# Laser cladding head for robot cells, 8 kW

**Who and why**
- Workshops that rebuild worn shafts, rolls and tools by melting metal powder onto them with a fibre laser.
- We sell through dealers. Their fitters must service the head at the cell with hand tools.

**Goals**
- 8 kW continuous at 1070 nm, from a QBH fibre plug: 1 mm core, numerical aperture (NA) up to 0.18.
- Laser spot of 3 to 4 mm at focus.
- The same track in every direction of travel, working downwards.
- Up to 70 g/min of 45 to 125 µm powder.
- At least 15 mm between head and work.
- Powder delivery can be centred on a beam that lies up to 2.5 mm off to any side, and moved 25 mm each way along it.
- Whatever the spatter soils can be changed in five minutes, without opening the other optics to dust.
- A blocked outlet must not break anything in the beam path.
- The cell must get a signal when optics are soiled or run hot.

**Constraints**
- 8.5 kg at most. No taller than 560 mm at any setting, fibre plug aside.
- Optics sealed to IP65.
- Robot accelerates at up to 20 m/s².
- Carrier: four M6 screws in a rectangle 52 mm wide and 75 mm high, the lower two threaded in the carrier. Two 6 mm dowels on its centre line, one level with the upper screws, one 59 mm below.
- Deionised water at 3 to 5 bar in 6 x 4 mm hose. Argon at up to 5 bar.
- Controller: 24 V DC, four-pin M12.

**Making and cost**
- 150 a year.
- A premium product: reliability comes before price, but wear parts must be affordable.
- We are a precision machine shop. There is no money for moulds or dies, and we have no brazing equipment.

**Design reasoning**

## What the beam and the robot demand

A 1 mm fibre and a 3 to 4 mm spot call for a magnification of 3.5. Robot load is 8.5 kg × (20 + 9.8) m/s² = 253 N. The hardest demands are heat in the optics, dirt from below and 5 bar of gas behind a blocked tip.

## Choosing the light path

| Question | Chosen | Rejected, and why |
|---|---|---|
| Optics | Two water-cooled copper mirrors | Lenses lose heat only at the rim. A soiled one absorbing 0.1% (8 W), 10 mm thick, is 8/(4π × 1.38 × 0.01) = 46 K hotter in the middle, and the focus drifts |
| Focal lengths | 100 and 350 mm | 140 and 490 mm give the same spot but add 140 mm below and 40 mm above: about 670 mm tall. 80 and 280 mm take away 70 mm, the room for the nozzle's stroke |
| Alignment | Fixed mirrors, movable nozzle | Tilting the last mirror by 0.1° swings the focus by 2 × 0.00175 × 350 = 1.2 mm, and its hoses would pull on the adjustment |
| Powder outlet | Ring round the beam | Four separate jets bear tilting better, but this head works downwards and must lay the same track every way |
| Protection below | Two windows in series | With a single window drawn out, the mirrors face the dust |

The fibre enters from above. The first mirror turns the light sideways, and the second, 103.5 mm away, turns it down.

## Mirrors that need no adjusting

Each mirror is a 51 mm copper cylinder with an off-axis paraboloid face and a water ring behind it. At 2% absorbed it takes 160 W. Through 24 mm of copper that costs 160 × 0.024/(390 × 0.00204) = 5 K, and 2 L/min of water warms by 1.1 K.

A pilot and dowels hold each mirror to about 0.1° of rotation, which moves the focus 0.6 mm front to back. The fibre therefore gets a ±1 mm slide in that direction, worth ±3.5 mm at the focus.

The load path holds. With the centre of mass taken 150 mm away, each M5 mounting screw sees 253 × 150/(2 × 33) = 575 N. About 5 kg hangs on the joint between the housings, its centre some 60 mm beside and 120 mm below, and adds 5 × (20 × 120 + 9.8 × 60)/(2 × 24) = 310 N to an M4 screw. Both are far below normal preload: even soft A2-50 screws, tightened to 60% of yield, give 0.6 × 210 × 8.78 = 1,100 N at M4 and 1,790 N at M5.

## Dirt, stray light and a blocked tip

Three 50 x 2 mm silica windows sit in drawers: one under the fibre socket, two below the second mirror. The lowest takes the spatter, and the next keeps the mirrors closed while it is out. Two screws free a drawer. A photodiode between the lower two sees light scattered by either, but none from the upper window, which has its own in the housing below it. The two are wired in parallel because the plug's four pins are taken, so the signal doesn't tell which window is soiled. The second also sees the first mirror; the alarm level is to be set on a clean head.

Argon enters below the last window and leaves through the nozzle. If the tip blocks, 5 bar would stress the glass to 1.19 × 0.5 × (23.25/2)² = 80 MPa, more than silica's roughly 50 MPa. A relief valve opens at 0.3 bar, but it helps only if it passes all the gas that comes in. Valve and inlet are both M5, and through equal bores gas at 6 bar absolute would bring at least 6/1.3 = 4.6 times what the valve lets out. The inlet therefore ends in a 0.6 mm jet, drilled in the lowest spacer, where argon at 5 bar chokes at 0.283 mm² × 179 m/s × 6 = 0.30 L/s, or 18 L/min. A lump over the whole tip also sends the feeder's metered powder gas up the beam's bore; the manual limits that to 10 L/min.

The valve is ordered to pass 30 L/min at 0.5 bar, more than the 28 L/min of both, and the glass then sees 8 MPa. Its 2.5 mm bore has room for that: 4.91 mm² × 0.6 × 167 m/s × 1.5 = 0.74 L/s, or 44 L/min. The valve's flow is to be tested before any head ships. The jet also caps the shielding gas; whether enough is left for the melt is to be tested.

A cooled 34 mm stop catches light outside the rated beam. What it passes narrows towards the 3.5 mm spot and is 34 − 30.5 × 10.5/267.5 = 32.8 mm wide at the raised nozzle tube, whose mouth is 33 mm, so it clears only on centre.

## Setting fibre and nozzle by hand

A bronze frame slides front to back in a hard-anodised block, and the nozzle's slide runs left to right in the frame. M5 x 0.5 screws push against springs of 4.46 N/mm, compressed 8 mm at centre. Knob torque is force × (0.5/2π + 0.15 × 3.67) mm, or 0.63 N·mm per newton.

| Axis | Travel | Spring force | Resistance | Knob, worst |
|---|---|---|---|---|
| Fibre | ±1 mm | 62 to 80 N | seal, about 15 N | 0.06 N·m |
| Nozzle X | ±3 mm | 45 to 98 N | seal, about 15 N | 0.07 N·m |
| Nozzle Y | ±3 mm | 89 to 196 N | seal, and 29 N of friction from the X springs | 0.15 N·m |

The seals are sprung PTFE; their drag is an estimate. Y is stiff for fingers at its inner end, so the knobs have key sockets. Four cone-pointed screws lock the stage by drawing it onto the block's floor, which pushes it neither way along X or Y.

Along the beam, the 38 mm tube slides by hand through ±30 mm. A nut and a split cone ring grip it. At 15 N·m the nut pushes with 15/(0.2 × 0.048) = 1,560 N, and the tube holds 1,560/tan 39.5° × 0.15 = 280 N. The nozzle, about 1.1 kg, pulls with 33 N. Moving it 30 mm widens the spot on the work to about 6.6 mm.

## Feeding powder evenly

Four inlets drop powder onto a steep skirt, which spreads it through a 0.8 mm ring slot. It leaves between two cones through a 0.4 mm gap, over three of the largest grains. The mean ring is 11.4 mm across and aims at 17°, so the powder meets 5.7/tan 17° = 18.6 mm below the tip.

We cannot braze, so the water jacket screws over the nozzle body on two O-rings. Both cones unscrew from below with the hoses on.

## Pieces and processes

At 150 a year every piece we make comes from bar, plate, sheet, tube or wire. The column's modules share a 76 mm square outline.

| Pieces | Material | Process and what it asks |
|---|---|---|
| Housings, plates, spacers, drawers, covers | 6061-T6, anodised | Milled; flat joints with O-rings and dowels |
| Centring block, lid, nozzle slide | 6061-T6, hard anodised | Milled or turned; sliding faces cut in one set-up |
| Cross frame | Phosphor bronze | Milled |
| Fibre slide, keeper plate | Brass | Milled; the fibre slide's spigot is turned |
| Knob and lock screws | 42CrMo4 | Turned, broached, hardened |
| Tube | 6061-T6 | Turned from drawn tube |
| Nozzle body, jacket, inner cone | Copper | Turned; pilots and seats in one chucking |
| Outer cone, powder skirt | Brass | Turned |
| Spatter shield, upper disc | Copper, stainless | Laser-cut |
| Hose bracket | S355 | Laser-cut, one bend |

Mirrors, windows, fibre receiver, seals, sensors and fittings are bought.

## Water, gas and cable

One water circuit cools the mirrors, housings, fibre socket and lowest plate; the other cools the stop, a plate and the nozzle. Both wet copper and aluminium, so the deionised water needs an inhibitor for the two; whether the cell's water may carry one is to be asked. All hose joints are outside the beam's room. The nozzle's hoses are bowed for its stroke. Both photodiodes and a Pt1000 probe in each mirror share one M12 cable.

## Assembly and service

1. Screw the mirrors to their covers, join the housings and push the mirrors in.
2. Build the fibre socket on top and the column below.
3. Build the stage and nozzle on the bench. Screw the stage under the column and the nozzle onto its tube.
4. Add drawers, mounting plate and hoses, and test the water at 7.5 bar.
5. Centre the nozzle on the beam and lock it.

## Check against the brief

| Target | Verdict |
|---|---|
| 8 kW at NA 0.18 | To be tested |
| Spot 3 to 4 mm | Met by geometry: 3.5 mm |
| Same track every way, 70 g/min | To be tested |
| 15 mm to the work | Met: 18 mm |
| Travel 2.5 and 25 mm | Travel met: 3 and 30 mm. Full power at 2.5 and 25 mm together isn't shown; see below |
| Soiled part in five minutes, others closed | Window: two screws; shield: four; cones unscrew. Time to be tested |
| Blocked outlet | Glass stress met by sums: 8 MPa at 0.5 bar, with 28 L/min coming in; valve flow and capped shielding to be tested |
| Signals | Sensors fitted for both mirrors and all three windows, to be tested. They need a converter to the controller's 24 V, which isn't in the model yet |
| 8.5 kg | About 7.8 kg estimated; to be weighed |
| 560 mm | Met: 507 mm, nozzle lowered |
| IP65 | To be tested |
| 20 m/s² | Met at mounting, housing joint and tube clamp; column screws and stage lock to be tested |
| Carrier, fibre, M12 | Met: M6 at 52 x 75 mm, dowels 59 mm apart, QBH, four pins |
| Water at 3 bar | To be tested: 2 L/min runs at 6.8 m/s in a 2.5 mm elbow, and eight M5 fittings in series may use most of the pressure; if so, the circuit must be split |
| Hand-tool service | Met: hex keys, spanners, a 19 mm socket, a pin spanner, and lugged sockets for the notched disc nut and stop ring |
| Cost | Not costed; windows, shield, cones and powder skirt are to be priced first, as wear parts |

Weak spots:
- Fully raised and fully off centre at once, the tube catches the beam's edge: in the worst corner an estimated 200 W at NA 0.18, still to be tested. That corner needs less power. The light caught at 25 mm up and 2.5 mm off is to be worked out before release; if the uncooled tube can't bear it, tube, slide and clamp must all be made wider, as the tube's wall is only about 1 mm thick at its upper thread.
- At NA 0.2 the stop takes an estimated 90 W. It is cooled along one edge, so its far side runs about 60 K above the water. NA 0.22 needs less power.
- One return hose must be bent aside to draw the upper drawer.

design.py (build123d, millimetres) builds the pieces and their assembly, and ends with product, the parts list, where each made piece names the folder of its shop programs. Its other words: bodies: what moves as one, the first standing still; joins: how the copies of a body hold; joints: a tree, each at 0 in the pose drawn; stops: copies that meet at the end of a range; followers: pushed along until they touch; springs: their two ends; cables: drawn only; order: each copy with the way it comes from, and how far; show: about six seconds of the product at work; stands: false if it is held, hung or bolted down; mounted: what a wall, door or bench holds; part_of: the larger machine; in_place: wound, tied or threaded where it sits; yearly: how many are made in a year; spec: the ratings, loads, sizes and flows of such a product; drives: what moves each axis; tools: tool points with their payload. Part 1 of 4:

FILE: design.py
"""Water-cooled 8 kW laser cladding head with two copper mirrors and a ring nozzle."""
import math
from functools import cache
from typing import NamedTuple

from build123d import *


# ---------------------------------------------------------------- beam path
OFFSET = 103.5  # from the fibre's axis to the nozzle's
COLLIMATING_F, FOCUSING_F = 100, 350
APERTURE, STAND_OFF = 50, 18
AXIS_Z = FOCUSING_F - STAND_OFF  # height of the beam between the mirrors, over the tip; the levels below count from it
XY_TRAVEL, Z_TRAVEL = 3, 30
FIBRE_TRAVEL = 1

# ---------------------------------------------------------------- common to all modules
SIDE = 76  # depth as the width
HALF = SIDE / 2
CORNER, EDGE, SMALL_EDGE, LEAD_IN = 1.5, 0.5, 0.3, 0.4
PLAY = 0.1  # of sliding faces, off the inner piece; it leaves room for their anodising
SEAT_PLAY, PILOT_PLAY = 0.06, 0.03
DOWEL_GRIP, DOWEL_PLAY = 0.015, 0.03  # a dowel is pressed into one piece, and the next slips over its short end
CORD, GROOVE_W, GROOVE_DEPTH = 1.5, 2, 1.2  # O-rings, squeezed by a fifth
MODULE_SEAL = 52  # bore of the O-ring between two modules
PITCH = {3: 0.5, 4: 0.7, 5: 0.8, 6: 1, 7: 1, 8: 1.25}
CLEARANCE = {3: 3.4, 4: 4.5, 5: 5.5, 6: 6.6}
COUNTERBORE = {3: 6, 4: 7.5, 5: 9.5, 6: 11}
G18, G18_PITCH = 9.728, 0.907  # G1/8 pipe thread, ISO 228
POINT_ANGLE = 140  # of the drills
PORT_THREAD, BANJO_THREAD = 4, 5.5  # threaded length of the M5 fittings and M7 plugs, and of the G1/8 bolts

# ---------------------------------------------------------------- mirror housings
HOUSING_CHAMFER = 1
COLLIMATOR_HALF, COLLIMATOR_TOP = 40, 43
FOCUS_LEFT, STEP_L, STEP_SIDE = -49, 3, 74
MIRROR_BORE, MIRROR_BORE_PAST = 52, 33  # the bore ends so far past the mirror's centre
SIDE_BORE_DEPTH = 33  # of the bores that meet it
BANJO_Z, BANJO_X_LEFT, BANJO_X_RIGHT = 29, 25, 26.5
GALLERY_OFF, GALLERY_THREAD = 32, 7  # one drilling a housing, so far off the beam, under a plug that is reached from outside
HOUSING_SCREW_L, HOUSING_SCREW_REACH = 55, 8  # four M4 from under the left cover, through the middle spacer into the focusing housing
STRIP_W, STRIP_T = 20, 5
STRIP_X = FOCUS_LEFT + STEP_L + STRIP_W / 2
STRIP_SCREW_Z = (-34, -17.5, 17.5, 34)
SIGHT_D, SIGHT_SEAL = 10, 12  # port for an alignment target
UPPER_SENSOR = (11, 17.5)  # x and height of the upper window's stray-light sensor, between a housing screw and the drawer's front

# ---------------------------------------------------------------- mirrors and their covers
MIRROR_D = 51
CHANNEL_R, CHANNEL_W, CHANNEL_DEPTH = 12, 6.5, 13  # water ring behind the face
MIRROR_SEAL, MIRROR_SEAL_CORD, MIRROR_LEAD_IN = 48, 2, 0.8  # keeps screw holes and water joints out of the beam's room
MIRROR_GROOVE = (48.8, 3, 5.7)  # diameter, from, to
MIRROR_BACK = 2.5  # copper between the water ring and the cover
PROBE_D, PROBE_L, PROBE_Y = 3, 35, 19  # the temperature probe reaches through the cover, past the water ring, to under the face
COVER_W, COVER_T, COVER_CROP = 60, 9, 7
COVER_DEPTH, COVER_PILOT, FEED_D, FEED_SEAL = 68, 3, 5, 7
COVER_DOWEL_Y = 30.5

# ---------------------------------------------------------------- window drawers
WINDOW_D, WINDOW_T, WINDOW_BORE = 50, 2, 45
SLOT_W, SLOT_BACK, SLOT_H, SLOT_CORNER = 59, 58.96, 9, 4
TRAY_W, TRAY_T, TRAY_CHAMFER, TRAY_POCKET, TRAY_SEAT = 57.8, 8.8, 3, 5, 50.2
SEAL_RING_T, SEAL_SQUEEZE = TRAY_POCKET - WINDOW_T + (SLOT_H - TRAY_T) / 2, 0.3  # between the glass and the slot's roof
SEAL_RING_BORE, SEAL_RING_D = 46.5, 50.5  # tight in the tray, so that it keeps the glass
SLOT_LEAD, SLOT_LEAD_ANGLE, ROOF_CHAMFER = 0.6, 15, 0.4  # ramps for the seal, at the slot's mouth and round the bore in its roof
KEY_D, KEY_Z, KEY_SUNK, KEY_HOLE_DEPTH = 2.5, 6, 4.5, 2  # a pin behind the upper drawer's front lets it home one way up only
UPPER_SLOT_Z = 33
FRONT_T, FRONT_CORNER, UPPER_FRONT_H = 3, 2, 19
FRONT_SCREW_X, LOWER_SCREW_DROP = 35, 5.5
GASKET_L, GASKET_H = 62.5, 12.5  # centre line of the O-ring round the slot
GRIP_SEAL = 4  # bore of the O-rings round the grip's screws, which pass inside the gasket
GRIP_W, GRIP_H, GRIP_T, GRIP_CORNER, GRIP_SCREW_X = 63, 13.5, 5, 4.5, 14

# ---------------------------------------------------------------- column
WINDOW_HOUSING_T, SENSOR_PLATE_T, COOLING_T, SPACER_T = 17, 10.5, 9, 14.5
STOP_APERTURE = 34
COOLING_Y = -31
SIDE_PORT_Y = 6.5  # of the stray-light sensor and the relief valve, between a dowel and a column screw
CAP_X, CAP_D, CAP_T = 32, 10.5, 1.5
CAP_STEM, CAP_SINK, CAP_THREAD = 6, 5.5, 12  # the caps keep powder out of M5 threads for accessories
GAS_PORT = (14, 10)  # y, and height in the lowest spacer
GAS_PORT_DEPTH, GAS_JET_D = 14.5, 0.6  # the jet goes on from the port's floor to the beam's room, and caps the argon at what the relief valve can pass
SENSOR_Z = -HALF - WINDOW_HOUSING_T - SENSOR_PLATE_T  # undersides, from the top down
WINDOW_Z = (-HALF - WINDOW_HOUSING_T, SENSOR_Z - WINDOW_HOUSING_T)
COOLING_Z = [WINDOW_Z[1] - COOLING_T - k * (COOLING_T + SPACER_T) for k in range(3)]
SPACER_Z = [z - SPACER_T for z in COOLING_Z]

# ---------------------------------------------------------------- fibre socket
INPUT_BORE, INPUT_SEAL = 32, 34
SOCKET_PLATE_T, SOCKET_AXIS, SOCKET_PORT_X = 13, 5.5, 30
SOCKET_SIDE_PORT_Y, SOCKET_TOP_PORT_Y = 8, -7
FOOT_W, FOOT_L, FOOT_T, FOOT_CORNER = 44, 58, 9.5, 3.5
FOOT_SPRING_X, FOOT_SPRING_Z = 15, 5.4
FIBRE_LOCKS, FIBRE_LOCK_L = [(-8, -26), (8, 26)], 4  # from above: they clamp the foot onto the input plate
SOCKET_GREASE_X = 17.5
WIPER_BORE, WIPER_D, WIPER_T = 37.5, 46, 1  # stretched over the neck, it covers the neck's hole
NECK_D, NECK_TOP = 38, 22
SPIGOT_D, SPIGOT_H, SPIGOT_WAIST, SPIGOT_SEAL = 30, 10, 26.5, 22
DRAW_IN = 0.7  # the collar's screws bear on a 45 degree flank, and have this far left to go before their points meet the waist
SET_SCREW_POINTS = {3: 2, 5: 3.5, 8: 5.5}  # flat points of ISO 4026
SOCKET_BORE, SOCKET_BORE_H, SOCKET_THROAT = 26, 10, 20
COLLAR_D, COLLAR_H, COLLAR_SCREW_Z = 50, 14, 5.5
RECEIVER_D, RECEIVER_FLANGE, RECEIVER_PCD = 46, 12, 39
RECEIVER_RING_D, RECEIVER_RING_Z, RECEIVER_RING_TOP, RECEIVER_H = 41, 18, 33, 43
QBH_D = 15.5  # ferrule of a QBH fibre plug
FIBRE_KNOB_D, FIBRE_SCREW_L = 13, 11
SOCKET_Z = COLLIMATOR_TOP + COOLING_T

# ---------------------------------------------------------------- centring stage
LID_SIDE, LID_T, LID_SUNK, LID_CORNER = 73, 6, 3, 3.5
LID_BORE, LID_SCREW = 49.8, 33
STAGE_SEAL = 51.5
SLIDE_SEAL_W, SLIDE_SEAL_DEPTH, SLIDE_SEAL_FREE = 2.4, 1.35, 1.7  # both slides run on PTFE: rubber would drag more than their springs push
BLOCK_H, BLOCK_REAR, BLOCK_FLOOR = 20, 52, 3
FRAME_BAR, FRAME_T, FRAME_CORNER = 5.5, 9.5, 12
SLIDE_NECK, SLIDE_FLANGE, NECK_CORNER = 50, 60.8, 2.5
POCKET = SLIDE_NECK + 2 * XY_TRAVEL + 2 * FRAME_BAR
FRAME_DEPTH = POCKET - 2 * XY_TRAVEL
FLOOR_HOLE = SLIDE_NECK + 2 * XY_TRAVEL + 0.4
SCREW_GAP_H, SCREW_GAP_W = 7, 12  # notch in the frame for the X screw
KEEPER_SIDE, KEEPER_T, KEEPER_SCREW_X = 66, 10, 20
KEEPER_CORNER = 8  # the lid screws and their key pass it
LOCK_ANGLE, LOCK_SEAT_D, LOCK_LIFT = 30, 5.2, 0.4  # the keeper screws' cones bear low in their seats, and so draw flange and keeper onto the block's floor
LID_Z = SPACER_Z[2] - LID_T
BLOCK_Z = LID_Z + LID_SUNK - BLOCK_H
FLANGE_T = LID_Z - BLOCK_Z - BLOCK_FLOOR - FRAME_T
Y_SCREW_H, X_SCREW_H, GREASE_H, SPRING_H = 10.5, 7, 14.5, 7.75  # above the block's underside
GREASE_X = 24
FINE_PITCH = 0.5  # of the knob screws, the keeper screws and the frame plugs
KNOB_D, KNOB_H, KNOB_SOCKET, KNOB_SOCKET_DEPTH, X_ADJUSTER_L, Y_ADJUSTER_L = 14, 9, 5, 4, 25, 19.5
BUSH_AF, BUSH_H, BUSH_THREAD, BUSH_PITCH = 9, 8, 8, 0.75
BUSH_L = HALF - POCKET / 2
SPRING_D, SPRING_WIRE, SPRING_COILS, SPRING_FITTED, SPRING_FREE = 6, 0.9, 11, 17, 25
SPRING_HOLE, X_SPRING_Y, SPRING_PLUG_L = 6.4, 20.5, 8
Y_SPRING_X = (-17.5, -6.5, 6.5, 17.5)  # four, since they also work against the friction of the X springs' load
FRAME_PLUG_D, FRAME_PLUG_L, FRAME_PLUG_KEY, FRAME_PLUG_SHORT = 7, 3.5, 3, 0.5  # behind the X springs, so far short of the frame's window

# ---------------------------------------------------------------- Z clamp and tube
TUBE_D, TUBE_BORE, TUBE_THREAD = 38, 32, 36  # M36 x 1 at both ends
TUBE_MOUTH, TUBE_MOUTH_L = 33, 8  # flared: it stays clear of the beam when raised
TUBE_SEAL_CORD, TUBE_GROOVE_D, TUBE_GROOVE_W, TUBE_GROOVE_Z = 2, 41.2, 2.7, 14  # above the highest place of the ring mark
CLAMP_THREAD, CLAMP_PITCH, CLAMP_THREAD_L = 48, 1.5, 12
CONE_SLOPE, CONE_MOUTH, CONE_L, CONE_SLIT = 0.6, 43.5, 5.5, 2  # split ring, steeper than its friction, so that it lets go with the nut
NUT_AF, NUT_H, NUT_LIP, NUT_GAP, NUT_TURN = 60, 16, 3, 1, 8
STOP_RING_D = 41
STOP_RING_H = COOLING_Z[0] - LID_Z - 2 * Z_TRAVEL
BEAD_D, BEAD_H = 41, 3.5
TUBE_NOSE, NOSE_SEAL, NOSE_GROOVE_D, NOSE_GROOVE_W = 7.5, 34, 34.6, 2.2  # the bead seats on the nozzle, over an O-ring in the thread's relief
MARK_Z, MARK_W = -209, 0.8  # ring mark that the Z setting is measured from
SLIDE_H = LID_Z - BLOCK_Z + KEEPER_T
NUT_Z = BLOCK_Z - KEEPER_T - NUT_GAP - NUT_H

# ---------------------------------------------------------------- nozzle, heights from its tip
TIP_Z = -AXIS_Z
BODY_D, BODY_TOP, BODY_THREAD = 52, 59, 44
BODY_NOSE, BODY_BOTTOM, BODY_SHOULDER, BODY_FLOOR = 36, 21, 27, 49.5  # the nose is the outer cone's only stop, the shoulder the jacket's
DISC_D, DISC_T, DISC_Z, DISC_HOLE = 95, 2, 50, 10
SHIELD_D, SHIELD_T, SHIELD_TOP = 105, 2.5, 37
HUB_D, HUB_TURN = 51, -40
JACKET_D, JACKET_BOTTOM, JACKET_BEVEL = 56, 22, (5, 3)
JACKET_FLANGE_D, JACKET_FLANGE_T = 66, 1.5  # the shield is drawn against it, and gives it its heat
JACKET_THREAD_TOP, JACKET_SEAL, JACKET_GROOVE_Z = 35.5, 46, 23.5  # it screws onto the body, M52 x 1, with an O-ring each side of the water
WATER_R, WATER_W, WATER_DEPTH, RISER_R, RISER_D = 20.25, 4, 9, 19.8, 3
INLET_Z, INLET_SEAT, INLET_R, POWDER_D = 43.5, 25.5, 33.5, 2.5
POWDER_ANGLES, WATER_ANGLES = (0, 90, 180, 270), (36, -36)
POST_D, POST_R, POST_ANGLES = 5.5, 37.5, (62, 118, 242, 298)
CHAMBER_D, CHAMBER_TOP, DOWNCOMER_R, DOWNCOMER_D = 30, 39.5, 13.3, 3  # the powder drops onto a steep skirt and through the slot round it; no floor holds any back
SKIRT_H, SKIRT_RIM, SKIRT_SLOT, SHIM_D, SHIM_T = 3.5, 0.5, 0.8, 24.4, 0.5
STEM_D, STEM_AF, STEM_HEX, STEM_COLLAR = 18.8, 19, (26, 32), 23.4  # the inner cone screws in from the tip's side, by a socket spanner
STEM_PILOT, STEM_PILOT_TOP, STEM_THREAD, STEM_SEAL, STEM_GROOVE_Z = 20, 43, 18, 17, 40.2
OUTLET_D, OUTLET_GAP, INNER_ANGLE, OUTER_ANGLE = 11, 0.4, 16, 18  # ring outlet
BEAM_BORES = ((9, 0), (11, 5), (14, 20))  # diameter and the height where it starts
TIP_D = 13.5
CONE_THREAD, CONE_THREAD_TOP, CONE_TOP, CONE_SEAL, CONE_GROOVE_Z = 32, 27.5, 35, 27, 30.6
FUNNEL_D, FUNNEL_MOUTH, FUNNEL_FLARE = 25, 28.8, 3
SHOULDER_D, SHOULDER_T, SHOULDER_AF = 36, 2.5, 33
PIPE_D, PIPE_WALL, PIPE_FOOT, PIPE_RISE, PIPE_REACH, PIPE_BEND, PIPE_ANGLE = 4, 0.75, 55, 9.5, 19, 8, 28
PIPE_GRIP, FRONT_PIPE_SWIVEL = 8, -36
SKIRT_Z = CHAMBER_TOP - SKIRT_H
TUBE_Z = TIP_Z + BODY_TOP - TUBE_NOSE
TUBE_L = LID_Z + Z_TRAVEL + STOP_RING_H - TUBE_Z

# ---------------------------------------------------------------- mounting plate and bracket
MOUNT_X, MOUNT_W, MOUNT_BOTTOM, MOUNT_TOP, MOUNT_T, MOUNT_CORNER = 10.5, 78, -52.5, 38, 12, 8  # top
MOUNT_HOLE_X, MOUNT_HOLE_Z, MOUNT_THREAD_Z = 26, -45, 30
P_CLIP_X, P_CLIP_Z, P_CLIP_T, P_CLIP_REACH, LEADS_D = (-26, -12), -28, 2, 8, 4  # hold the mirrors' sensor leads and the rear hose
BRACKET_W, BRACKET_H, BRACKET_FOOT, BRACKET_T, BRACKET_BEND, BRACKET_CORNER = 36, 107, 30, 3, 4, 4
BRACKET_Y, BRACKET_HOLE_X, BRACKET_HOLE_DROP, BRACKET_HOLE_D = -31, 13.5, 8.5, 3.4
BRACKET_SCREWS = [(-9, -15), (9, -15)]

# ---------------------------------------------------------------- bought fittings
HOSE_D, HOSE_BORE = 6, 4
BANJO_D, BANJO_H, BANJO_AXIS, BANJO_AF, BANJO_HEAD, BANJO_REACH = 14.5, 16.5, 8.5, 13, 4.5, 21
ELBOW_AXIS, ELBOW_REACH = 11.5, 21
PUSH_IN_AXIS, PUSH_IN_H = 13, 22
COUPLER_L, UNION_L, BLANK_L, JUNCTION_L, PLUG_L, SENSOR_H = 31, 33, 20, 33, 62, 8
PROBE_AXIS, PROBE_REACH, DIODE_L = 5, 5, 16
RELIEF_AXIS, RELIEF_CAP_D, RELIEF_CAP_Z, RELIEF_REACH = 9, 12, 6, 22


# ================================================================ holes
WAYS = {"+X": (1, 0, 0), "-X": (-1, 0, 0), "+Y": (0, 1, 0), "-Y": (0, -1, 0), "+Z": (0, 0, 1), "-Z": (0, 0, -1)}


class Holes(NamedTuple):
    """Like holes in one face. side: the way it looks; level: its coordinate; at: centres on the other two axes."""
    name: str
    side: str
    level: float
    at: list
    d: float
    depth: float
    through: bool = False
    thread: tuple = None  # major diameter, pitch, depth
    sink: tuple = None  # counterbore: diameter, depth
    reamed: bool = False
    flat: bool = False  # springs and screw heads stand on flat floors

    def mouths(self):
        k = "XYZ".index(self.side[1])
        return [Vector(*p[:k], self.level, *p[k:]) for p in self.at]

    def seats(self, lift=0.0):
        """Where a screw's head or a fitting bears, z pointing out of the hole."""
        way = Vector(WAYS[self.side])
        return [Plane(p + way * (lift - (self.sink[1] if self.sink else 0)), z_dir=way).location for p in self.mouths()]


def tapped(name, side, level, at, d, reach, pitch=None, through=False, depth=None):
    """For a screw that goes in by reach: tapped 1.5 pitches further, and drilled 2 more."""
    pitch = pitch or PITCH[d]
    full = reach if through else round(reach + 1.5 * pitch + 0.05, 1)
    drill = round(20 * (d - pitch)) / 20
    return Holes(name, side, level, at, drill, depth or (reach if through else round(full + 2 * pitch, 1)), through, (d, pitch, full))


def port(name, side, level, at, depth, meets=False, reach=PORT_THREAD):
    """An M5 port on a drilling that is depth deep, or that meets another there."""
    return tapped(name, side, level, at, 5, reach, depth=depth)._replace(through=meets)


def bolted(name, side, level, at, d, thick, sunk=0):
    return Holes(name, side, level, at, CLEARANCE[d], thick, True, sink=(COUNTERBORE[d], sunk) if sunk else None)


def doweled(name, side, level, at, d, depth, through=False, play=DOWEL_PLAY):
    """Reamed over size: it slips over its dowel."""
    return Holes(name, side, level, at, d + play, depth, through, reamed=True)


def pressed(name, side, level, at, d, depth, through=False):
    """Reamed under size: it keeps its dowel when the joint is opened."""
    return doweled(name, side, level, at, d, depth, through, -DOWEL_GRIP)


def four(a, b):
    return [(a, b), (-a, b), (-a, -b), (a, -b)]


def pair(a, b):
    return [(-a, b), (a, b)]


def polar(r, angles):
    return [(r * math.cos(math.radians(a)), r * math.sin(math.radians(a))) for a in angles]


def cone_height(d0, d1, angle):
    return (d1 - d0) / 2 / math.tan(math.radians(angle))


def swapped(points):
    return [(b, a) for a, b in points]


def around(sides, level):
    """Side and level of the four faces of a square or round piece."""
    return [(side, level if side[0] == "+" else -level) for side in sides]


COLUMN_BOLTS, COLUMN_DOWELS = four(33, 14), pair(33, 0)
SPACER_BOLTS, SPACER_DOWELS = four(24, 24), pair(32, 24)
HOUSING_BOLTS = four(12, 29.5)  # as the middle spacer sees them
SOCKET_BOLTS, SOCKET_DOWELS = four(36, 15), pair(36, 0)
COVER_BOLTS, MIRROR_BOLTS, MIRROR_DOWELS = four(24.5, 22), four(12, 17), pair(21, 0)
MOUNT_BOLTS, MOUNT_DOWELS = four(16.5, 20), pair(16.5, 0)
FEEDS = pair(CHANNEL_R, 0)


def table(*sets):
    return {holes.name: holes for holes in sets}


def cooling_gallery(half):
    """Drilled from both sides to meet in the middle."""
    return [port(f"{name} port", side, level, [(COOLING_Y, COOLING_T / 2)], half, True) for name, side, level in (("left", "-X", -half), ("right", "+X", half))]


HOUSING_SCREW_GRIP = HOUSING_SCREW_L - HOUSING_SCREW_REACH - SPACER_T
FOCUS_HOLES = table(
    tapped("cover screws", "+X", HALF, swapped(COVER_BOLTS), 4, 7.5),
    pressed("cover dowel", "+X", HALF, [(COVER_DOWEL_Y, 0)], 3, 4),
    tapped("housing screws", "-X", FOCUS_LEFT, swapped(HOUSING_BOLTS), 4, HOUSING_SCREW_REACH),
    doweled("middle dowels", "-X", FOCUS_LEFT, swapped(SPACER_DOWELS), 3, 5.5),
    tapped("banjo ports", "-Y", -HALF, [(BANJO_X_RIGHT, -BANJO_Z), (BANJO_X_RIGHT, BANJO_Z)], G18, BANJO_THREAD, G18_PITCH, depth=11.5),
    tapped("strip screws", "-Y", STRIP_T - HALF, [(STRIP_X, z) for z in STRIP_SCREW_Z], 3, 6),
    Holes("sight port", "-Y", STRIP_T - HALF, [(STRIP_X, 0)], SIGHT_D, 10, True),
    tapped("gallery", "+Z", HALF, [(BANJO_X_RIGHT, -GALLERY_OFF)], GALLERY_THREAD, PORT_THREAD, depth=HALF + BANJO_Z + 1),
    tapped("bracket screws", "+Z", HALF, BRACKET_SCREWS, 4, 7),
    tapped("clip screws", "+Y", HALF, [(x, P_CLIP_Z) for x in P_CLIP_X], 3, 6),
    tapped("column screws", "-Z", -HALF, COLUMN_BOLTS, 4, 6.5),
    pressed("column dowels", "-Z", -HALF, COLUMN_DOWELS, 4, 5))
COLLIMATOR_HOLES = table(
    tapped("cover screws", "-X", -COLLIMATOR_HALF, swapped(COVER_BOLTS), 4, 7.5),
    pressed("cover dowel", "-X", -COLLIMATOR_HALF, [(COVER_DOWEL_Y, 0)], 3, 4),
    Holes("screw seats", "-X", -COLLIMATOR_HALF, swapped(HOUSING_BOLTS), COUNTERBORE[4], 2 * COLLIMATOR_HALF - HOUSING_SCREW_GRIP, flat=True),
    bolted("housing screws", "+X", COLLIMATOR_HALF, swapped(HOUSING_BOLTS), 4, HOUSING_SCREW_GRIP),
    pressed("middle dowels", "+X", COLLIMATOR_HALF, swapped(SPACER_DOWELS), 3, 5),
    tapped("gallery", "-X", -COLLIMATOR_HALF, [(-GALLERY_OFF, -GALLERY_OFF)], GALLERY_THREAD, PORT_THREAD, depth=COLLIMATOR_HALF + BANJO_X_LEFT + 1),
    tapped("banjo ports", "-Y", -HALF, pair(BANJO_X_LEFT, -BANJO_Z), G18, BANJO_THREAD, G18_PITCH, depth=11.5),
    tapped("drawer screws", "-Y", -HALF, pair(FRONT_SCREW_X, UPPER_SLOT_Z), 3, 7),
    port("sensor", "-Y", -HALF, [UPPER_SENSOR], 20.5, True),
    pressed("drawer key", "-Y", -HALF, [(FRONT_SCREW_X, UPPER_SLOT_Z + KEY_Z)], KEY_D, KEY_SUNK),
    tapped("plate screws", "+Y", HALF, MOUNT_BOLTS, 5, 9.5),
    pressed("plate dowels", "+Y", HALF, MOUNT_DOWELS, 4, 5),
    tapped("socket screws", "+Z", COLLIMATOR_TOP, SOCKET_BOLTS, 4, 8),
    pressed("socket dowels", "+Z", COLLIMATOR_TOP, SOCKET_DOWELS, 3, 5))
MIRROR_HOLES = table(
    tapped("cover screws", "-Z", 0, MIRROR_BOLTS, 4, 12.5),
    pressed("dowels", "-Z", 0, MIRROR_DOWELS, 3, 4),
    Holes("feeds", "-Z", 0, FEEDS, FEED_D, MIRROR_BACK, True),
    Holes("probe", "-Z", 0, [(0, PROBE_Y)], PROBE_D, PROBE_L - COVER_T - COVER_PILOT + 0.5))
COVER_HOLES = table(
    tapped("banjo ports", "+Z", COVER_T, FEEDS, G18, BANJO_THREAD, G18_PITCH, depth=8.7),
    Holes("feeds", "+Z", COVER_T, FEEDS, FEED_D, COVER_T + COVER_PILOT, True),
    bolted("housing screws", "+Z", COVER_T, COVER_BOLTS, 4, COVER_T, 4.5),
    bolted("mirror screws", "+Z", COVER_T, MIRROR_BOLTS, 4, COVER_T + COVER_PILOT, 4.5),
    doweled("housing dowel", "-Z", 0, [(0, -COVER_DOWEL_Y)], 3, 4.5),
    doweled("mirror dowels", "-Z", -COVER_PILOT, MIRROR_DOWELS, 3, 4.5),
    tapped("probe", "+Z", COVER_T, [(0, -PROBE_Y)], 4, 6, depth=COVER_T + COVER_PILOT)._replace(through=True))
STRIP_HOLES = table(bolted("screws", "+Z", STRIP_T, [(0, z) for z in STRIP_SCREW_Z], 3, STRIP_T, 3))
WINDOW_HOLES = table(
    bolted("column screws", "+Z", WINDOW_HOUSING_T, COLUMN_BOLTS, 4, WINDOW_HOUSING_T),
    doweled("dowels", "+Z", WINDOW_HOUSING_T, COLUMN_DOWELS, 4, WINDOW_HOUSING_T, True),
    tapped("drawer screws", "-Y", -HALF, pair(FRONT_SCREW_X, WINDOW_HOUSING_T / 2 - LOWER_SCREW_DROP), 3, 7))
SENSOR_HOLES = table(
    bolted("column screws", "+Z", SENSOR_PLATE_T, COLUMN_BOLTS, 4, SENSOR_PLATE_T),
    pressed("dowels", "+Z", SENSOR_PLATE_T, COLUMN_DOWELS, 4, SENSOR_PLATE_T, True),
    port("sensor", "-X", -HALF, [(SIDE_PORT_Y, SENSOR_PLATE_T / 2)], 18, True))
APERTURE_HOLES = table(
    bolted("column screws", "-Z", 0, COLUMN_BOLTS, 4, COOLING_T, 5),
    pressed("column dowels", "+Z", COOLING_T, COLUMN_DOWELS, 4, 5),
    tapped("spacer screws", "-Z", 0, SPACER_BOLTS, 4, COOLING_T, through=True),
    pressed("spacer dowels", "-Z", 0, SPACER_DOWELS, 3, 4),
    port("relief port", "+X", HALF, [(SIDE_PORT_Y, COOLING_T / 2)], 27.5, True),
    *cooling_gallery(HALF))
COOLING_HOLES = table(
    bolted("screws", "+Z", COOLING_T, SPACER_BOLTS, 4, COOLING_T),
    pressed("dowels", "+Z", COOLING_T, SPACER_DOWELS, 3, COOLING_T, True),
    *cooling_gallery(HALF))
SPACER_HOLES = table(
    bolted("screws", "+Z", SPACER_T, SPACER_BOLTS, 4, SPACER_T),
    doweled("dowels", "+Z", SPACER_T, SPACER_DOWELS, 3, SPACER_T, True),
    tapped("capped threads", "-Y", -HALF, pair(CAP_X, SPACER_T / 2), 5, CAP_THREAD)._replace(sink=(CAP_STEM, CAP_SINK)))
MIDDLE_SPACER_HOLES = table(*SPACER_HOLES.values(), SPACER_HOLES["screws"]._replace(at=HOUSING_BOLTS))
GAS_SPACER_HOLES = table(*SPACER_HOLES.values(), port("gas port", "-X", -HALF, [GAS_PORT], GAS_PORT_DEPTH), Holes("gas jet", "-X", -HALF, [GAS_PORT], GAS_JET_D, 20, True))
INPUT_HOLES = table(
    bolted("screws", "+Z", COOLING_T, SOCKET_BOLTS, 4, COOLING_T),
    doweled("dowels", "+Z", COOLING_T, SOCKET_DOWELS, 3, COOLING_T, True),
    *cooling_gallery(COLLIMATOR_HALF))
SOCKET_WALL = HALF - FOOT_L / 2 - FIBRE_TRAVEL
SOCKET_HOLES = table(
    bolted("screws", "+Z", SOCKET_PLATE_T, SOCKET_BOLTS, 4, SOCKET_PLATE_T),
    doweled("dowels", "-Z", 0, SOCKET_DOWELS, 3, 6.5),
    port("left gallery", "-Y", -HALF, [(-SOCKET_PORT_X, SOCKET_AXIS)], HALF + SOCKET_SIDE_PORT_Y + 2.5),
    port("right gallery", "-Y", -HALF, [(SOCKET_PORT_X, SOCKET_AXIS)], HALF + SOCKET_TOP_PORT_Y + 2.5),
    port("side port", "-X", -COLLIMATOR_HALF, [(SOCKET_SIDE_PORT_Y, SOCKET_AXIS + 0.5)], COLLIMATOR_HALF - SOCKET_PORT_X + 1),
    port("top port", "+Z", SOCKET_PLATE_T, [(SOCKET_PORT_X + 0.5, SOCKET_TOP_PORT_Y)], SOCKET_PLATE_T - SOCKET_AXIS + 1),
    tapped("fibre screw", "-Y", -HALF, [(0, SOCKET_AXIS)], 5, SOCKET_WALL, FINE_PITCH, True),
    tapped("grease holes", "-Y", -HALF, pair(SOCKET_GREASE_X, SOCKET_AXIS), 3, SOCKET_WALL + 0.5, through=True),
    tapped("spring plugs", "+Y", HALF, pair(FOOT_SPRING_X, FOOT_SPRING_Z), 8, SOCKET_WALL + 0.5, through=True),
    tapped("locks", "+Z", SOCKET_PLATE_T, FIBRE_LOCKS, 3, SOCKET_PLATE_T - FOOT_T, through=True))
FOOT_HOLES = table(Holes("springs", "+Y", FOOT_L / 2, pair(FOOT_SPRING_X, FOOT_SPRING_Z), SPRING_HOLE, SPRING_FITTED - FIBRE_TRAVEL, flat=True))
COLLAR_HOLES = table(
    bolted("receiver screws", "-Z", 0, polar(RECEIVER_PCD / 2, range(45, 360, 90)), 3, COLLAR_H, 4),
    *(tapped(f"set screw {side}", side, level, [(0, COLLAR_SCREW_Z)], 5, (COLLAR_D - SPIGOT_D) / 2 + 0.5, through=True) for side, level in around(("-Y", "+X", "+Y", "-X"), COLLAR_D / 2)))
TRAY_HOLES = table(tapped("grip screws", "-Y", -HALF, pair(GRIP_SCREW_X, 0), 3, 7))
GRIP_HOLES = table(bolted("screws", "+Z", GRIP_T, pair(GRIP_SCREW_X, 0), 3, GRIP_T, 3))
LOWER_FRONT_HOLES, UPPER_FRONT_HOLES = (
    table(bolted("drawer screws", "+Z", FRONT_T, pair(FRONT_SCREW_X, -drop), 3, FRONT_T), bolted("grip screws", "+Z", FRONT_T, pair(GRIP_SCREW_X, 0), 3, FRONT_T))
    for drop in (LOWER_SCREW_DROP, 0))
UPPER_FRONT_HOLES |= table(Holes("key", "-Z", 0, [(FRONT_SCREW_X, KEY_Z)], KEY_D + 0.5, KEY_HOLE_DEPTH, flat=True))
LID_HOLES = table(
    bolted("spacer screws", "-Z", 0, SPACER_BOLTS, 4, LID_T, 4.2),
    pressed("dowels", "+Z", LID_T, SPACER_DOWELS, 3, LID_T, True),
    tapped("block screws", "-Z", 0, four(LID_SCREW, LID_SCREW), 3, LID_T, through=True))
REAR_WALL = BLOCK_REAR - POCKET / 2
BLOCK_HOLES = table(
    bolted("lid screws", "-Z", 0, four(LID_SCREW, LID_SCREW), 3, BLOCK_H - LID_SUNK, 6.5),
    tapped("Y bush", "-Y", -HALF, [(0, Y_SCREW_H)], BUSH_THREAD, BUSH_L, BUSH_PITCH, True),
    tapped("X bush", "+X", HALF, [(0, X_SCREW_H + 0.1)], BUSH_THREAD, BUSH_L, BUSH_PITCH, True),
    tapped("grease holes", "-Y", -HALF, pair(GREASE_X, GREASE_H), 3, BUSH_L + 1, through=True),
    tapped("spring plugs", "+Y", BLOCK_REAR, [(x, SPRING_H) for x in Y_SPRING_X], 8, SPRING_PLUG_L, depth=REAR_WALL)._replace(through=True))
FRAME_HOLES = table(
    Holes("spring seats", "+Y", FRAME_DEPTH / 2, [(x, SPRING_H - BLOCK_FLOOR) for x in Y_SPRING_X], SPRING_HOLE, FRAME_DEPTH / 2 + SPRING_FITTED + SPRING_PLUG_L - BLOCK_REAR, flat=True),
    tapped("spring plugs", "-X", (PLAY - POCKET) / 2, pair(X_SPRING_Y, SPRING_H - BLOCK_FLOOR), FRAME_PLUG_D, FRAME_BAR + 1, FINE_PITCH, True))
PINWHEEL = {"-Y": -KEEPER_SCREW_X, "+X": -KEEPER_SCREW_X, "+Y": KEEPER_SCREW_X, "-X": KEEPER_SCREW_X}
KEEPER_HOLES = table(*(tapped(f"screw {side}", side, level, [(PINWHEEL[side], KEEPER_T / 2)], 5, (KEEPER_SIDE - SLIDE_NECK) / 2, FINE_PITCH, True)
                       for side, level in around(PINWHEEL, KEEPER_SIDE / 2)))
SLIDE_HOLES = table(Holes("springs", "-X", -SLIDE_NECK / 2, pair(X_SPRING_Y, BLOCK_Z + SPRING_H - LID_Z), SPRING_HOLE, SPRING_FITTED - XY_TRAVEL - FRAME_PLUG_SHORT, flat=True))
LOCK_SEATS = [Holes("lock seat", side, level, [(PINWHEEL[side], KEEPER_T / 2 + LOCK_LIFT - SLIDE_H)], LOCK_SEAT_D, cone_height(0, LOCK_SEAT_D, LOCK_ANGLE))
              for side, level in around(PINWHEEL, SLIDE_NECK / 2)]
MOUNT_HOLES = table(
    bolted("housing screws", "+Y", MOUNT_T, MOUNT_BOLTS, 5, MOUNT_T, 5.5),
    doweled("housing dowels", "-Y", 0, MOUNT_DOWELS, 4, 7.5),
    bolted("carrier screws", "-Y", 0, [(MOUNT_X + x, z) for x, z in pair(MOUNT_HOLE_X, MOUNT_HOLE_Z)], 6, MOUNT_T, 2),
    tapped("carrier threads", "+Y", MOUNT_T, [(MOUNT_X + x, z) for x, z in pair(MOUNT_HOLE_X, MOUNT_THREAD_Z)], 6, MOUNT_T, through=True),
    doweled("carrier dowels", "+Y", MOUNT_T, [(MOUNT_X, z) for z in (-BANJO_Z, MOUNT_THREAD_Z)], 6, 8, play=0))
RISERS = Holes("risers", "-Z", BODY_SHOULDER, polar(RISER_R, WATER_ANGLES), RISER_D, INLET_Z - BODY_SHOULDER)
DOWNCOMERS = Holes("downcomers", "-Z", CHAMBER_TOP, polar(DOWNCOMER_R, POWDER_ANGLES), DOWNCOMER_D, INLET_Z - CHAMBER_TOP + DOWNCOMER_D / 2)
INLET = port("inlet", "+X", INLET_SEAT, [(0, INLET_Z)], 8.5)
POWDER_WAY = Holes("powder way", "+X", INLET_SEAT, [(0, INLET_Z)], POWDER_D, INLET_SEAT - DOWNCOMER_R)
JACKET_TOP = SHIELD_TOP + JACKET_FLANGE_T
JACKET_HOLES = table(Holes("spanner holes", "+Z", JACKET_TOP, pair((JACKET_D + JACKET_FLANGE_D) / 4, 0), 2.5, JACKET_FLANGE_T, True))
SPOT_FACE = 9.5


# ================================================================ features
UP, DOWN = (Align.CENTER, Align.CENTER, Align.MIN), (Align.CENTER, Align.CENTER, Align.MAX)


def point_length(d):
    return d / 2 / math.tan(math.radians(POINT_ANGLE / 2))


def drill(sets):
    """Cuts each set of holes: drilling and point, thread at its major diameter, counterbore, lead-in."""
    for holes in sets.values():
        way = Vector(WAYS[holes.side])
        mouths = [Plane(p, z_dir=way).location for p in holes.mouths()]
        with Locations(*mouths):
            Cylinder(holes.d / 2, holes.depth, align=DOWN, mode=Mode.SUBTRACT)
            if holes.thread:
                Cylinder(holes.thread[0] / 2, holes.thread[2], align=DOWN, mode=Mode.SUBTRACT)
            if holes.sink:
                Cylinder(holes.sink[0] / 2, holes.sink[1], align=DOWN, mode=Mode.SUBTRACT)
            if holes.reamed:
                Cone(holes.d / 2 - 0.1, holes.d / 2 + 0.3, 0.4, align=DOWN, mode=Mode.SUBTRACT)
            if not holes.through and not holes.flat:
                with Locations((0, 0, -holes.depth)):
                    if holes.reamed:
                        Cylinder(holes.d / 2 - 0.1, 1, align=DOWN, mode=Mode.SUBTRACT)
                    with Locations((0, 0, -holes.reamed)):
                        d = holes.d - 0.2 * holes.reamed
                        Cone(0, d / 2, point_length(d), align=DOWN, mode=Mode.SUBTRACT)


def slab(width, depth, thick, corner=CORNER, centre=(0, 0), edge=EDGE, cropped=False):
    """A plate on z = 0 with chamfered edges; its corners are round, or cropped at 45 degrees."""
    with BuildSketch() as outline:
        with Locations(centre):
            Rectangle(width, depth)
        (chamfer if cropped else fillet)(outline.vertices(), corner)
    plate = extrude(outline.sketch, amount=thick)
    chamfer(plate.edges().group_by(Axis.Z)[0] + plate.edges().group_by(Axis.Z)[-1], edge)


def bore(d, plane, depth, lead=0.0):
    """A bore that goes in against the plane's normal."""
    with Locations(plane):
        Cylinder(d / 2, depth, align=DOWN, mode=Mode.SUBTRACT)
        if lead:
            Cone(d / 2 - 0.1, d / 2 + lead, lead + 0.1, align=DOWN, mode=Mode.SUBTRACT)


def seal_groove(seal, plane, at=((0, 0),), depth=GROOVE_DEPTH, width=GROOVE_W):
    with BuildSketch(plane) as ring:
        with Locations(*at):
            Circle(seal / 2 + width)
            Circle(seal / 2, mode=Mode.SUBTRACT)
    extrude(ring.sketch, amount=-depth, mode=Mode.SUBTRACT)


def pocket(width, depth, corner, z0, z1, centre=(0, 0)):
    with BuildSketch(Plane.XY.offset(z0)) as outline:
        with Locations(centre):
            RectangleRounded(width, depth, corner)
    extrude(outline.sketch, amount=z1 - z0, mode=Mode.SUBTRACT)


def turn(profile, mode=Mode.ADD):
    """Revolves (diameter, z) points about z."""
    with BuildSketch(Plane.XZ) as section:
        Polygon(*[(d / 2, z) for d, z in profile], align=None)
    revolve(section.sketch, Axis.Z, mode=mode)


def prism(across, sides, z0, z1, mode=Mode.ADD, plane=Plane.XY, rotation=0):
    with BuildSketch(plane.offset(z0)) as outline:
        RegularPolygon(across / 2, sides, major_radius=False, rotation=rotation)
    extrude(outline.sketch, amount=z1 - z0, mode=mode)


def rod(d, z0, z1, mode=Mode.ADD, plane=Plane.XY):
    with Locations(plane.offset(z0)):
        Cylinder(d / 2, z1 - z0, align=UP, mode=mode)


def groove(d, z0, z1):
    """A groove or thread relief in a turned piece's outside, down to d."""
    turn([(d, z0), (d + 8, z0), (d + 8, z1), (d, z1)], Mode.SUBTRACT)


def top(z):
    return Plane.XY.offset(z)


def under(z):
    return Plane((0, 0, z), x_dir=(1, 0, 0), z_dir=(0, 0, -1))


def face_at(side, level, at=(0, 0)):
    return Plane(Holes("", side, level, [at], 0, 0).mouths()[0], z_dir=WAYS[side])


SLOT_LEAD_L = cone_height(0, 2 * SLOT_LEAD, SLOT_LEAD_ANGLE)


def drawer_slot(z):
    """Milled from the front as far as the beam; a disc cutter rounds its back from inside the bore."""
    with BuildSketch(Plane.XZ) as mouth:
        with Locations((0, z)):
            RectangleRounded(SLOT_W, SLOT_H, SLOT_CORNER)
    extrude(mouth.sketch, amount=HALF, mode=Mode.SUBTRACT)
    with BuildSketch(Plane((0, -HALF, z), x_dir=(1, 0, 0), z_dir=(0, 1, 0))) as lead_in:
        RectangleRounded(SLOT_W + 2 * SLOT_LEAD, SLOT_H + 2 * SLOT_LEAD, SLOT_CORNER + SLOT_LEAD)
    extrude(lead_in.sketch, amount=SLOT_LEAD_L + 1, taper=SLOT_LEAD_ANGLE, mode=Mode.SUBTRACT)
    rod(SLOT_BACK, z - SLOT_H / 2, z + SLOT_H / 2, Mode.SUBTRACT)
    bore(WINDOW_BORE, under(z + SLOT_H / 2), ROOF_CHAMFER, ROOF_CHAMFER)


def housing_bar(x0, x1, z1):
    """The housings' section, with its four long edges chamfered."""
    with BuildSketch(Plane.YZ.offset(x0)) as section:
        with Locations((0, (z1 - HALF) / 2)):
            Rectangle(SIDE, z1 + HALF)
        chamfer(section.vertices(), HOUSING_CHAMFER)
    extrude(section.sketch, amount=x1 - x0)


# ================================================================ mirror section
def make_focusing_housing():
    with BuildPart() as housing:
        housing_bar(FOCUS_LEFT + STEP_L, HALF, HALF)
        with BuildSketch(Plane.YZ.offset(FOCUS_LEFT)):
            RectangleRounded(STEP_SIDE, STEP_SIDE, CORNER)
        extrude(amount=STEP_L)
        with Locations(face_at("-Y", -HALF, (STRIP_X, 0)).origin):
            Box(STRIP_W, 2 * STRIP_T, SIDE, mode=Mode.SUBTRACT)
        bore(APERTURE, face_at("+X", HALF), HALF - FOCUS_LEFT)
        bore(MIRROR_BORE, face_at("+X", HALF), HALF + MIRROR_BORE_PAST, MIRROR_LEAD_IN)
        bore(APERTURE, under(-HALF), SIDE_BORE_DEPTH)
        drill(FOCUS_HOLES)
    return housing.part


def make_collimator_housing():
    with BuildPart() as housing:
        housing_bar(-COLLIMATOR_HALF, COLLIMATOR_HALF, COLLIMATOR_TOP)
        bore(APERTURE, face_at("-X", -COLLIMATOR_HALF), 2 * COLLIMATOR_HALF)
        bore(MIRROR_BORE, face_at("-X", -COLLIMATOR_HALF), COLLIMATOR_HALF + MIRROR_BORE_PAST, MIRROR_LEAD_IN)
        bore(WINDOW_BORE, top(COLLIMATOR_TOP), SIDE_BORE_DEPTH)
        drawer_slot(UPPER_SLOT_Z)
        drill(COLLIMATOR_HOLES)
    return housing.part


def mirror_height(rho, focal, centre):
    """A 90 degree off-axis paraboloid: its height at rho from the parent axis, which stands at x = -focal."""
    return centre + (rho**2 - focal**2) / (2 * focal)


def bought_mirror(focal, centre):
    """A water-cooled copper mirror as the optics maker sells it, on its back: diamond-turned after its water ring is closed."""
    near, far = focal - MIRROR_D / 2 - 2, focal + MIRROR_D / 2 + 2
    low, high = mirror_height(near, focal, centre), mirror_height(far, focal, centre)
    with BuildPart() as blank:
        Cylinder(MIRROR_D / 2, high, align=UP)
        with BuildSketch(Plane.XZ):
            with BuildLine():
                Bezier((near - focal, low), (0, low + near / focal * (focal - near)), (far - focal, high))
                Polyline((far - focal, high), (far - focal, high + 1), (near - focal, high + 1), (near - focal, low))
            make_face()
        revolve(axis=Axis((-focal, 0, 0), (0, 0, 1)), mode=Mode.SUBTRACT)
        with BuildSketch(Plane.XY.offset(MIRROR_BACK)):
            Circle(CHANNEL_R + CHANNEL_W / 2)
            Circle(CHANNEL_R - CHANNEL_W / 2, mode=Mode.SUBTRACT)
        extrude(amount=CHANNEL_DEPTH - MIRROR_BACK, mode=Mode.SUBTRACT)
        groove(*MIRROR_GROOVE)
        drill(MIRROR_HOLES)
    return blank.part


def make_collimating_mirror():
    return bought_mirror(COLLIMATING_F, COLLIMATOR_HALF - COVER_PILOT)


def make_focusing_mirror():
    return bought_mirror(FOCUSING_F, HALF - COVER_PILOT)


def make_mirror_cover():
    with BuildPart() as cover:
        slab(COVER_W, COVER_DEPTH, COVER_T, COVER_CROP, edge=LEAD_IN, cropped=True)
        pilot = MIRROR_BORE - PILOT_PLAY
        turn([(0, 0), (pilot, 0), (pilot, LEAD_IN - COVER_PILOT), (pilot - 2 * LEAD_IN, -COVER_PILOT), (0, -COVER_PILOT)])
        seal_groove(FEED_SEAL, under(-COVER_PILOT), FEEDS)
        drill(COVER_HOLES)
    return cover.part


def make_middle_spacer():
    with BuildPart() as spacer:
        slab(SIDE, SIDE, SPACER_T, HOUSING_CHAMFER, edge=SMALL_EDGE, cropped=True)
        bore(APERTURE, top(SPACER_T), SPACER_T)
        for face in (top(SPACER_T), under(0)):
            seal_groove(MODULE_SEAL, face)
        drill(MIDDLE_SPACER_HOLES)
    return spacer.part


def make_middle_strip():
    with BuildPart() as strip:
        Box(STRIP_W - 0.2, SIDE, STRIP_T, align=UP)
        chamfer(strip.edges().filter_by(Axis.X).group_by(Axis.Z)[-1], HOUSING_CHAMFER)
        seal_groove(SIGHT_SEAL, under(0))
        drill(STRIP_HOLES)
    return strip.part


def make_mounting_plate():
    with BuildPart() as plate:
        with BuildSketch(Plane.XZ):
            with Locations((MOUNT_X, (MOUNT_TOP + MOUNT_BOTTOM) / 2)):
                RectangleRounded(MOUNT_W, MOUNT_TOP - MOUNT_BOTTOM, MOUNT_CORNER)
        extrude(amount=-MOUNT_T)
        chamfer(plate.edges().group_by(Axis.Y)[0] + plate.edges().group_by(Axis.Y)[-1], EDGE)
        drill(MOUNT_HOLES)
    return plate.part


def make_bracket():
    """Hose and cable support: its foot lies on z = 0, the upright's front on y = 0."""
    with BuildPart() as bracket:
        with BuildSketch(Plane.YZ) as section:
            Polygon((0, 0), (BRACKET_FOOT, 0), (BRACKET_FOOT, BRACKET_T), (BRACKET_T, BRACKET_T), (BRACKET_T, BRACKET_H), (0, BRACKET_H), align=None)
            fillet(section.vertices().sort_by_distance((0, 0, 0))[0], BRACKET_BEND + BRACKET_T)
            fillet(section.vertices().sort_by_distance((BRACKET_T, BRACKET_T, 0))[0], BRACKET_BEND)
        extrude(amount=BRACKET_W / 2, both=True)
        fillet(bracket.edges().filter_by(Axis.Y).group_by(Axis.Z)[-1] + bracket.edges().filter_by(Axis.Z).group_by(Axis.Y)[-1], BRACKET_CORNER)
        with Locations(*[face_at("-Y", 0, p) for p in pair(BRACKET_HOLE_X, BRACKET_H - BRACKET_HOLE_DROP)]):
            Hole(BRACKET_HOLE_D / 2, BRACKET_T)
        with Locations(*[(x, y - BRACKET_Y, BRACKET_T) for x, y in BRACKET_SCREWS]):
            Hole(CLEARANCE[4] / 2, BRACKET_T)
    return bracket.part


# ================================================================ fibre socket
def make_input_plate():
    with BuildPart() as plate:
        slab(2 * COLLIMATOR_HALF, SIDE, COOLING_T)
        bore(INPUT_BORE, top(COOLING_T), COOLING_T)
        seal_groove(INPUT_SEAL, top(COOLING_T), depth=SLIDE_SEAL_DEPTH, width=SLIDE_SEAL_W)
        seal_groove(MODULE_SEAL, under(0))
        drill(INPUT_HOLES)
    return plate.part


NECK_HOLE = NECK_D + 2 * FIBRE_TRAVEL + 0.5


def make_socket_plate():
    with BuildPart() as plate:
        slab(2 * COLLIMATOR_HALF, SIDE, SOCKET_PLATE_T)
        pocket(FOOT_W, FOOT_L + 2 * FIBRE_TRAVEL, FOOT_CORNER, 0, FOOT_T)
        bore(NECK_HOLE, top(SOCKET_PLATE_T), SOCKET_PLATE_T)
        drill(SOCKET_HOLES)
    return plate.part


SPIGOT_TOP = NECK_TOP + SPIGOT_H
_spigot, _waist = SPIGOT_D - PILOT_PLAY, NECK_TOP + COLLAR_SCREW_Z
_waist_top, _waist_bottom, _flank = _waist + SET_SCREW_POINTS[5] / 2 - DRAW_IN, _waist - SET_SCREW_POINTS[5] / 2, (_spigot - SPIGOT_WAIST) / 2
SOCKET_SLIDE_OUTSIDE = [(SPIGOT_D - 1, SPIGOT_TOP), (_spigot, SPIGOT_TOP - 0.5), (_spigot, _waist_top + _flank), (SPIGOT_WAIST, _waist_top), (SPIGOT_WAIST, _waist_bottom),
                        (_spigot, _waist_bottom - _flank), (_spigot, NECK_TOP), (NECK_D, NECK_TOP), (NECK_D, FOOT_T - PLAY)]

def make_socket_slide():
    with BuildPart() as slide:
        with BuildSketch():
            RectangleRounded(FOOT_W - SEAT_PLAY, FOOT_L, FOOT_CORNER)
        extrude(amount=FOOT_T - PLAY)
        turn([(0, SPIGOT_TOP), *SOCKET_SLIDE_OUTSIDE, (0, FOOT_T - PLAY)])
        bore(SOCKET_THROAT, top(SPIGOT_TOP), SPIGOT_TOP)
        bore(SOCKET_BORE, under(0), SOCKET_BORE_H)
        seal_groove(SPIGOT_SEAL, top(SPIGOT_TOP))
        drill(FOOT_HOLES)
    return slide.part


COLLAR_OUTSIDE = [(COLLAR_D - 1, 0), (COLLAR_D, 0.5), (COLLAR_D, COLLAR_H - 0.5), (COLLAR_D - 1, COLLAR_H)]
COLLAR_INSIDE = [(SPIGOT_D + 1, 0), (SPIGOT_D, 0.5), (SPIGOT_D, SPIGOT_H), (SOCKET_THROAT, SPIGOT_H), (SOCKET_THROAT, COLLAR_H)]


def make_socket_collar():
    with BuildPart() as collar:
        turn(COLLAR_OUTSIDE + COLLAR_INSIDE[::-1])
        seal_groove(SPIGOT_SEAL, top(COLLAR_H))
        drill(COLLAR_HOLES)
    return collar.part


class FineScrew(NamedTuple):
    """An M5 x 0.5 screw with a round head and a key socket; the head's underside is z = 0."""
    d: float
    length: float
    head: float = KNOB_H
    key: float = KNOB_SOCKET
    socket: float = KNOB_SOCKET_DEPTH
    tip: float = 4
    tip_angle: float = 45
    relief: tuple = None

    def profile(self):
        """From the tip to the head's top."""
        point = cone_height(self.tip, 5, self.tip_angle)
        return [(self.tip, -self.length), (5, point - self.length), (5, 0), (self.d - 1, 0), (self.d, 0.5), (self.d, self.head - 0.5), (self.d - 1, self.head)]

    def drilled(self):
        """The socket's drilling, with chip room under the broach."""
        return self.socket + 0.3 * self.key


def fine_screw(sizes):
    with BuildPart() as screw:
        turn([(0, -sizes.length), *sizes.profile(), (0, sizes.head)])
        if sizes.relief:
            groove(*sizes.relief)
        drill(table(Holes("socket", "+Z", sizes.head, [(0, 0)], sizes.key, sizes.drilled())))
        prism(sizes.key, 6, sizes.head - sizes.socket, sizes.head, Mode.SUBTRACT)
    return screw.part


FIBRE_SCREW = FineScrew(FIBRE_KNOB_D, FIBRE_SCREW_L)


def make_fibre_screw():
    return fine_screw(FIBRE_SCREW)


# ================================================================ drawers
def make_drawer_tray():
    with BuildPart() as tray:
        with BuildSketch(Plane.XY.offset(-TRAY_T / 2)):
            Circle(TRAY_W / 2)
            Rectangle(TRAY_W, HALF, align=(Align.CENTER, Align.MAX))
        extrude(amount=TRAY_T)
        rims = tray.edges().group_by(Axis.Z)[0] + tray.edges().group_by(Axis.Z)[-1]
        chamfer([edge for edge in rims if edge.center().Y > 1 - HALF], TRAY_CHAMFER)
        bore(WINDOW_BORE, top(TRAY_T / 2), TRAY_T)
        bore(TRAY_SEAT, top(TRAY_T / 2), TRAY_POCKET)
        drill(TRAY_HOLES)
    return tray.part


def drawer_front(height, holes):
    with BuildPart() as front:
        slab(SIDE, height, FRONT_T, FRONT_CORNER, edge=SMALL_EDGE)
        with BuildSketch():
            SlotOverall(GASKET_L + GROOVE_W, GASKET_H + GROOVE_W)
            SlotOverall(GASKET_L - GROOVE_W, GASKET_H - GROOVE_W, mode=Mode.SUBTRACT)
            with Locations(*holes["grip screws"].at):
                Circle(GRIP_SEAL / 2 + GROOVE_W)
        extrude(amount=GROOVE_DEPTH, mode=Mode.SUBTRACT)
        drill(holes)
    return front.part


def make_upper_drawer_front():
    return drawer_front(UPPER_FRONT_H, UPPER_FRONT_HOLES)


def make_lower_drawer_front():
    return drawer_front(WINDOW_HOUSING_T, LOWER_FRONT_HOLES)


def make_drawer_grip():
    with BuildPart() as grip:
        slab(GRIP_W, GRIP_H, GRIP_T, GRIP_CORNER)
        drill(GRIP_HOLES)
    return grip.part


# ================================================================ column
def make_window_housing():
    with BuildPart() as housing:
        slab(SIDE, SIDE, WINDOW_HOUSING_T)
        bore(WINDOW_BORE, top(WINDOW_HOUSING_T), WINDOW_HOUSING_T)
        drawer_slot(WINDOW_HOUSING_T / 2)
        seal_groove(MODULE_SEAL, top(WINDOW_HOUSING_T))
        drill(WINDOW_HOLES)
    return housing.part


def module_plate(thick, d, holes, grooved=()):
    with BuildPart() as plate:
        slab(SIDE, SIDE, thick)
        bore(d, top(thick), thick)
        for face in grooved:
            seal_groove(MODULE_SEAL, face)
        drill(holes)
    return plate.part


def make_sensor_plate():
    return module_plate(SENSOR_PLATE_T, WINDOW_BORE, SENSOR_HOLES, [top(SENSOR_PLATE_T)])


def make_aperture_plate():
    return module_plate(COOLING_T, STOP_APERTURE, APERTURE_HOLES, [top(COOLING_T)])


def make_cooling_plate():
    return module_plate(COOLING_T, APERTURE, COOLING_HOLES)


def make_spacer():
    return module_plate(SPACER_T, APERTURE, SPACER_HOLES, [top(SPACER_T), under(0)])


def make_gas_spacer():
    return module_plate(SPACER_T, APERTURE, GAS_SPACER_HOLES, [top(SPACER_T), under(0)])


# ================================================================ centring stage
def make_stage_lid():
    with BuildPart() as lid:
        slab(LID_SIDE - SEAT_PLAY, LID_SIDE - SEAT_PLAY, LID_T, LID_CORNER, edge=LEAD_IN)
        bore(LID_BORE, top(LID_T), LID_T)
        seal_groove(STAGE_SEAL, under(0), depth=SLIDE_SEAL_DEPTH, width=SLIDE_SEAL_W)
        drill(LID_HOLES)
    return lid.part


BLOCK_DEPTH, BLOCK_CENTRE = HALF + BLOCK_REAR, (0, (BLOCK_REAR - HALF) / 2)


def make_centring_block():
    with BuildPart() as block:
        slab(SIDE, BLOCK_DEPTH, BLOCK_H, centre=BLOCK_CENTRE, edge=SMALL_EDGE)
        pocket(LID_SIDE, LID_SIDE, LID_CORNER, BLOCK_H - LID_SUNK, BLOCK_H)
        pocket(POCKET, POCKET, FRAME_CORNER, BLOCK_FLOOR, BLOCK_H)
        pocket(FLOOR_HOLE, FLOOR_HOLE, NECK_CORNER, 0, BLOCK_FLOOR)
        drill(BLOCK_HOLES)
    return block.part


def make_cross_frame():
    with BuildPart() as frame:
        with BuildSketch():
            RectangleRounded(POCKET - PLAY, FRAME_DEPTH, FRAME_CORNER)
            RectangleRounded(SLIDE_NECK + 2 * XY_TRAVEL, SLIDE_NECK + PLAY, NECK_CORNER, mode=Mode.SUBTRACT)
        extrude(amount=FRAME_T)
        with Locations((POCKET / 2, 0, 0)):
            Box(3 * FRAME_BAR, SCREW_GAP_W, SCREW_GAP_H, align=UP, mode=Mode.SUBTRACT)
        drill(FRAME_HOLES)
    return frame.part


FRAME_PLUG_OUTSIDE = [(FRAME_PLUG_D - 0.7, 0), (FRAME_PLUG_D, 0.35), (FRAME_PLUG_D, FRAME_PLUG_L)]
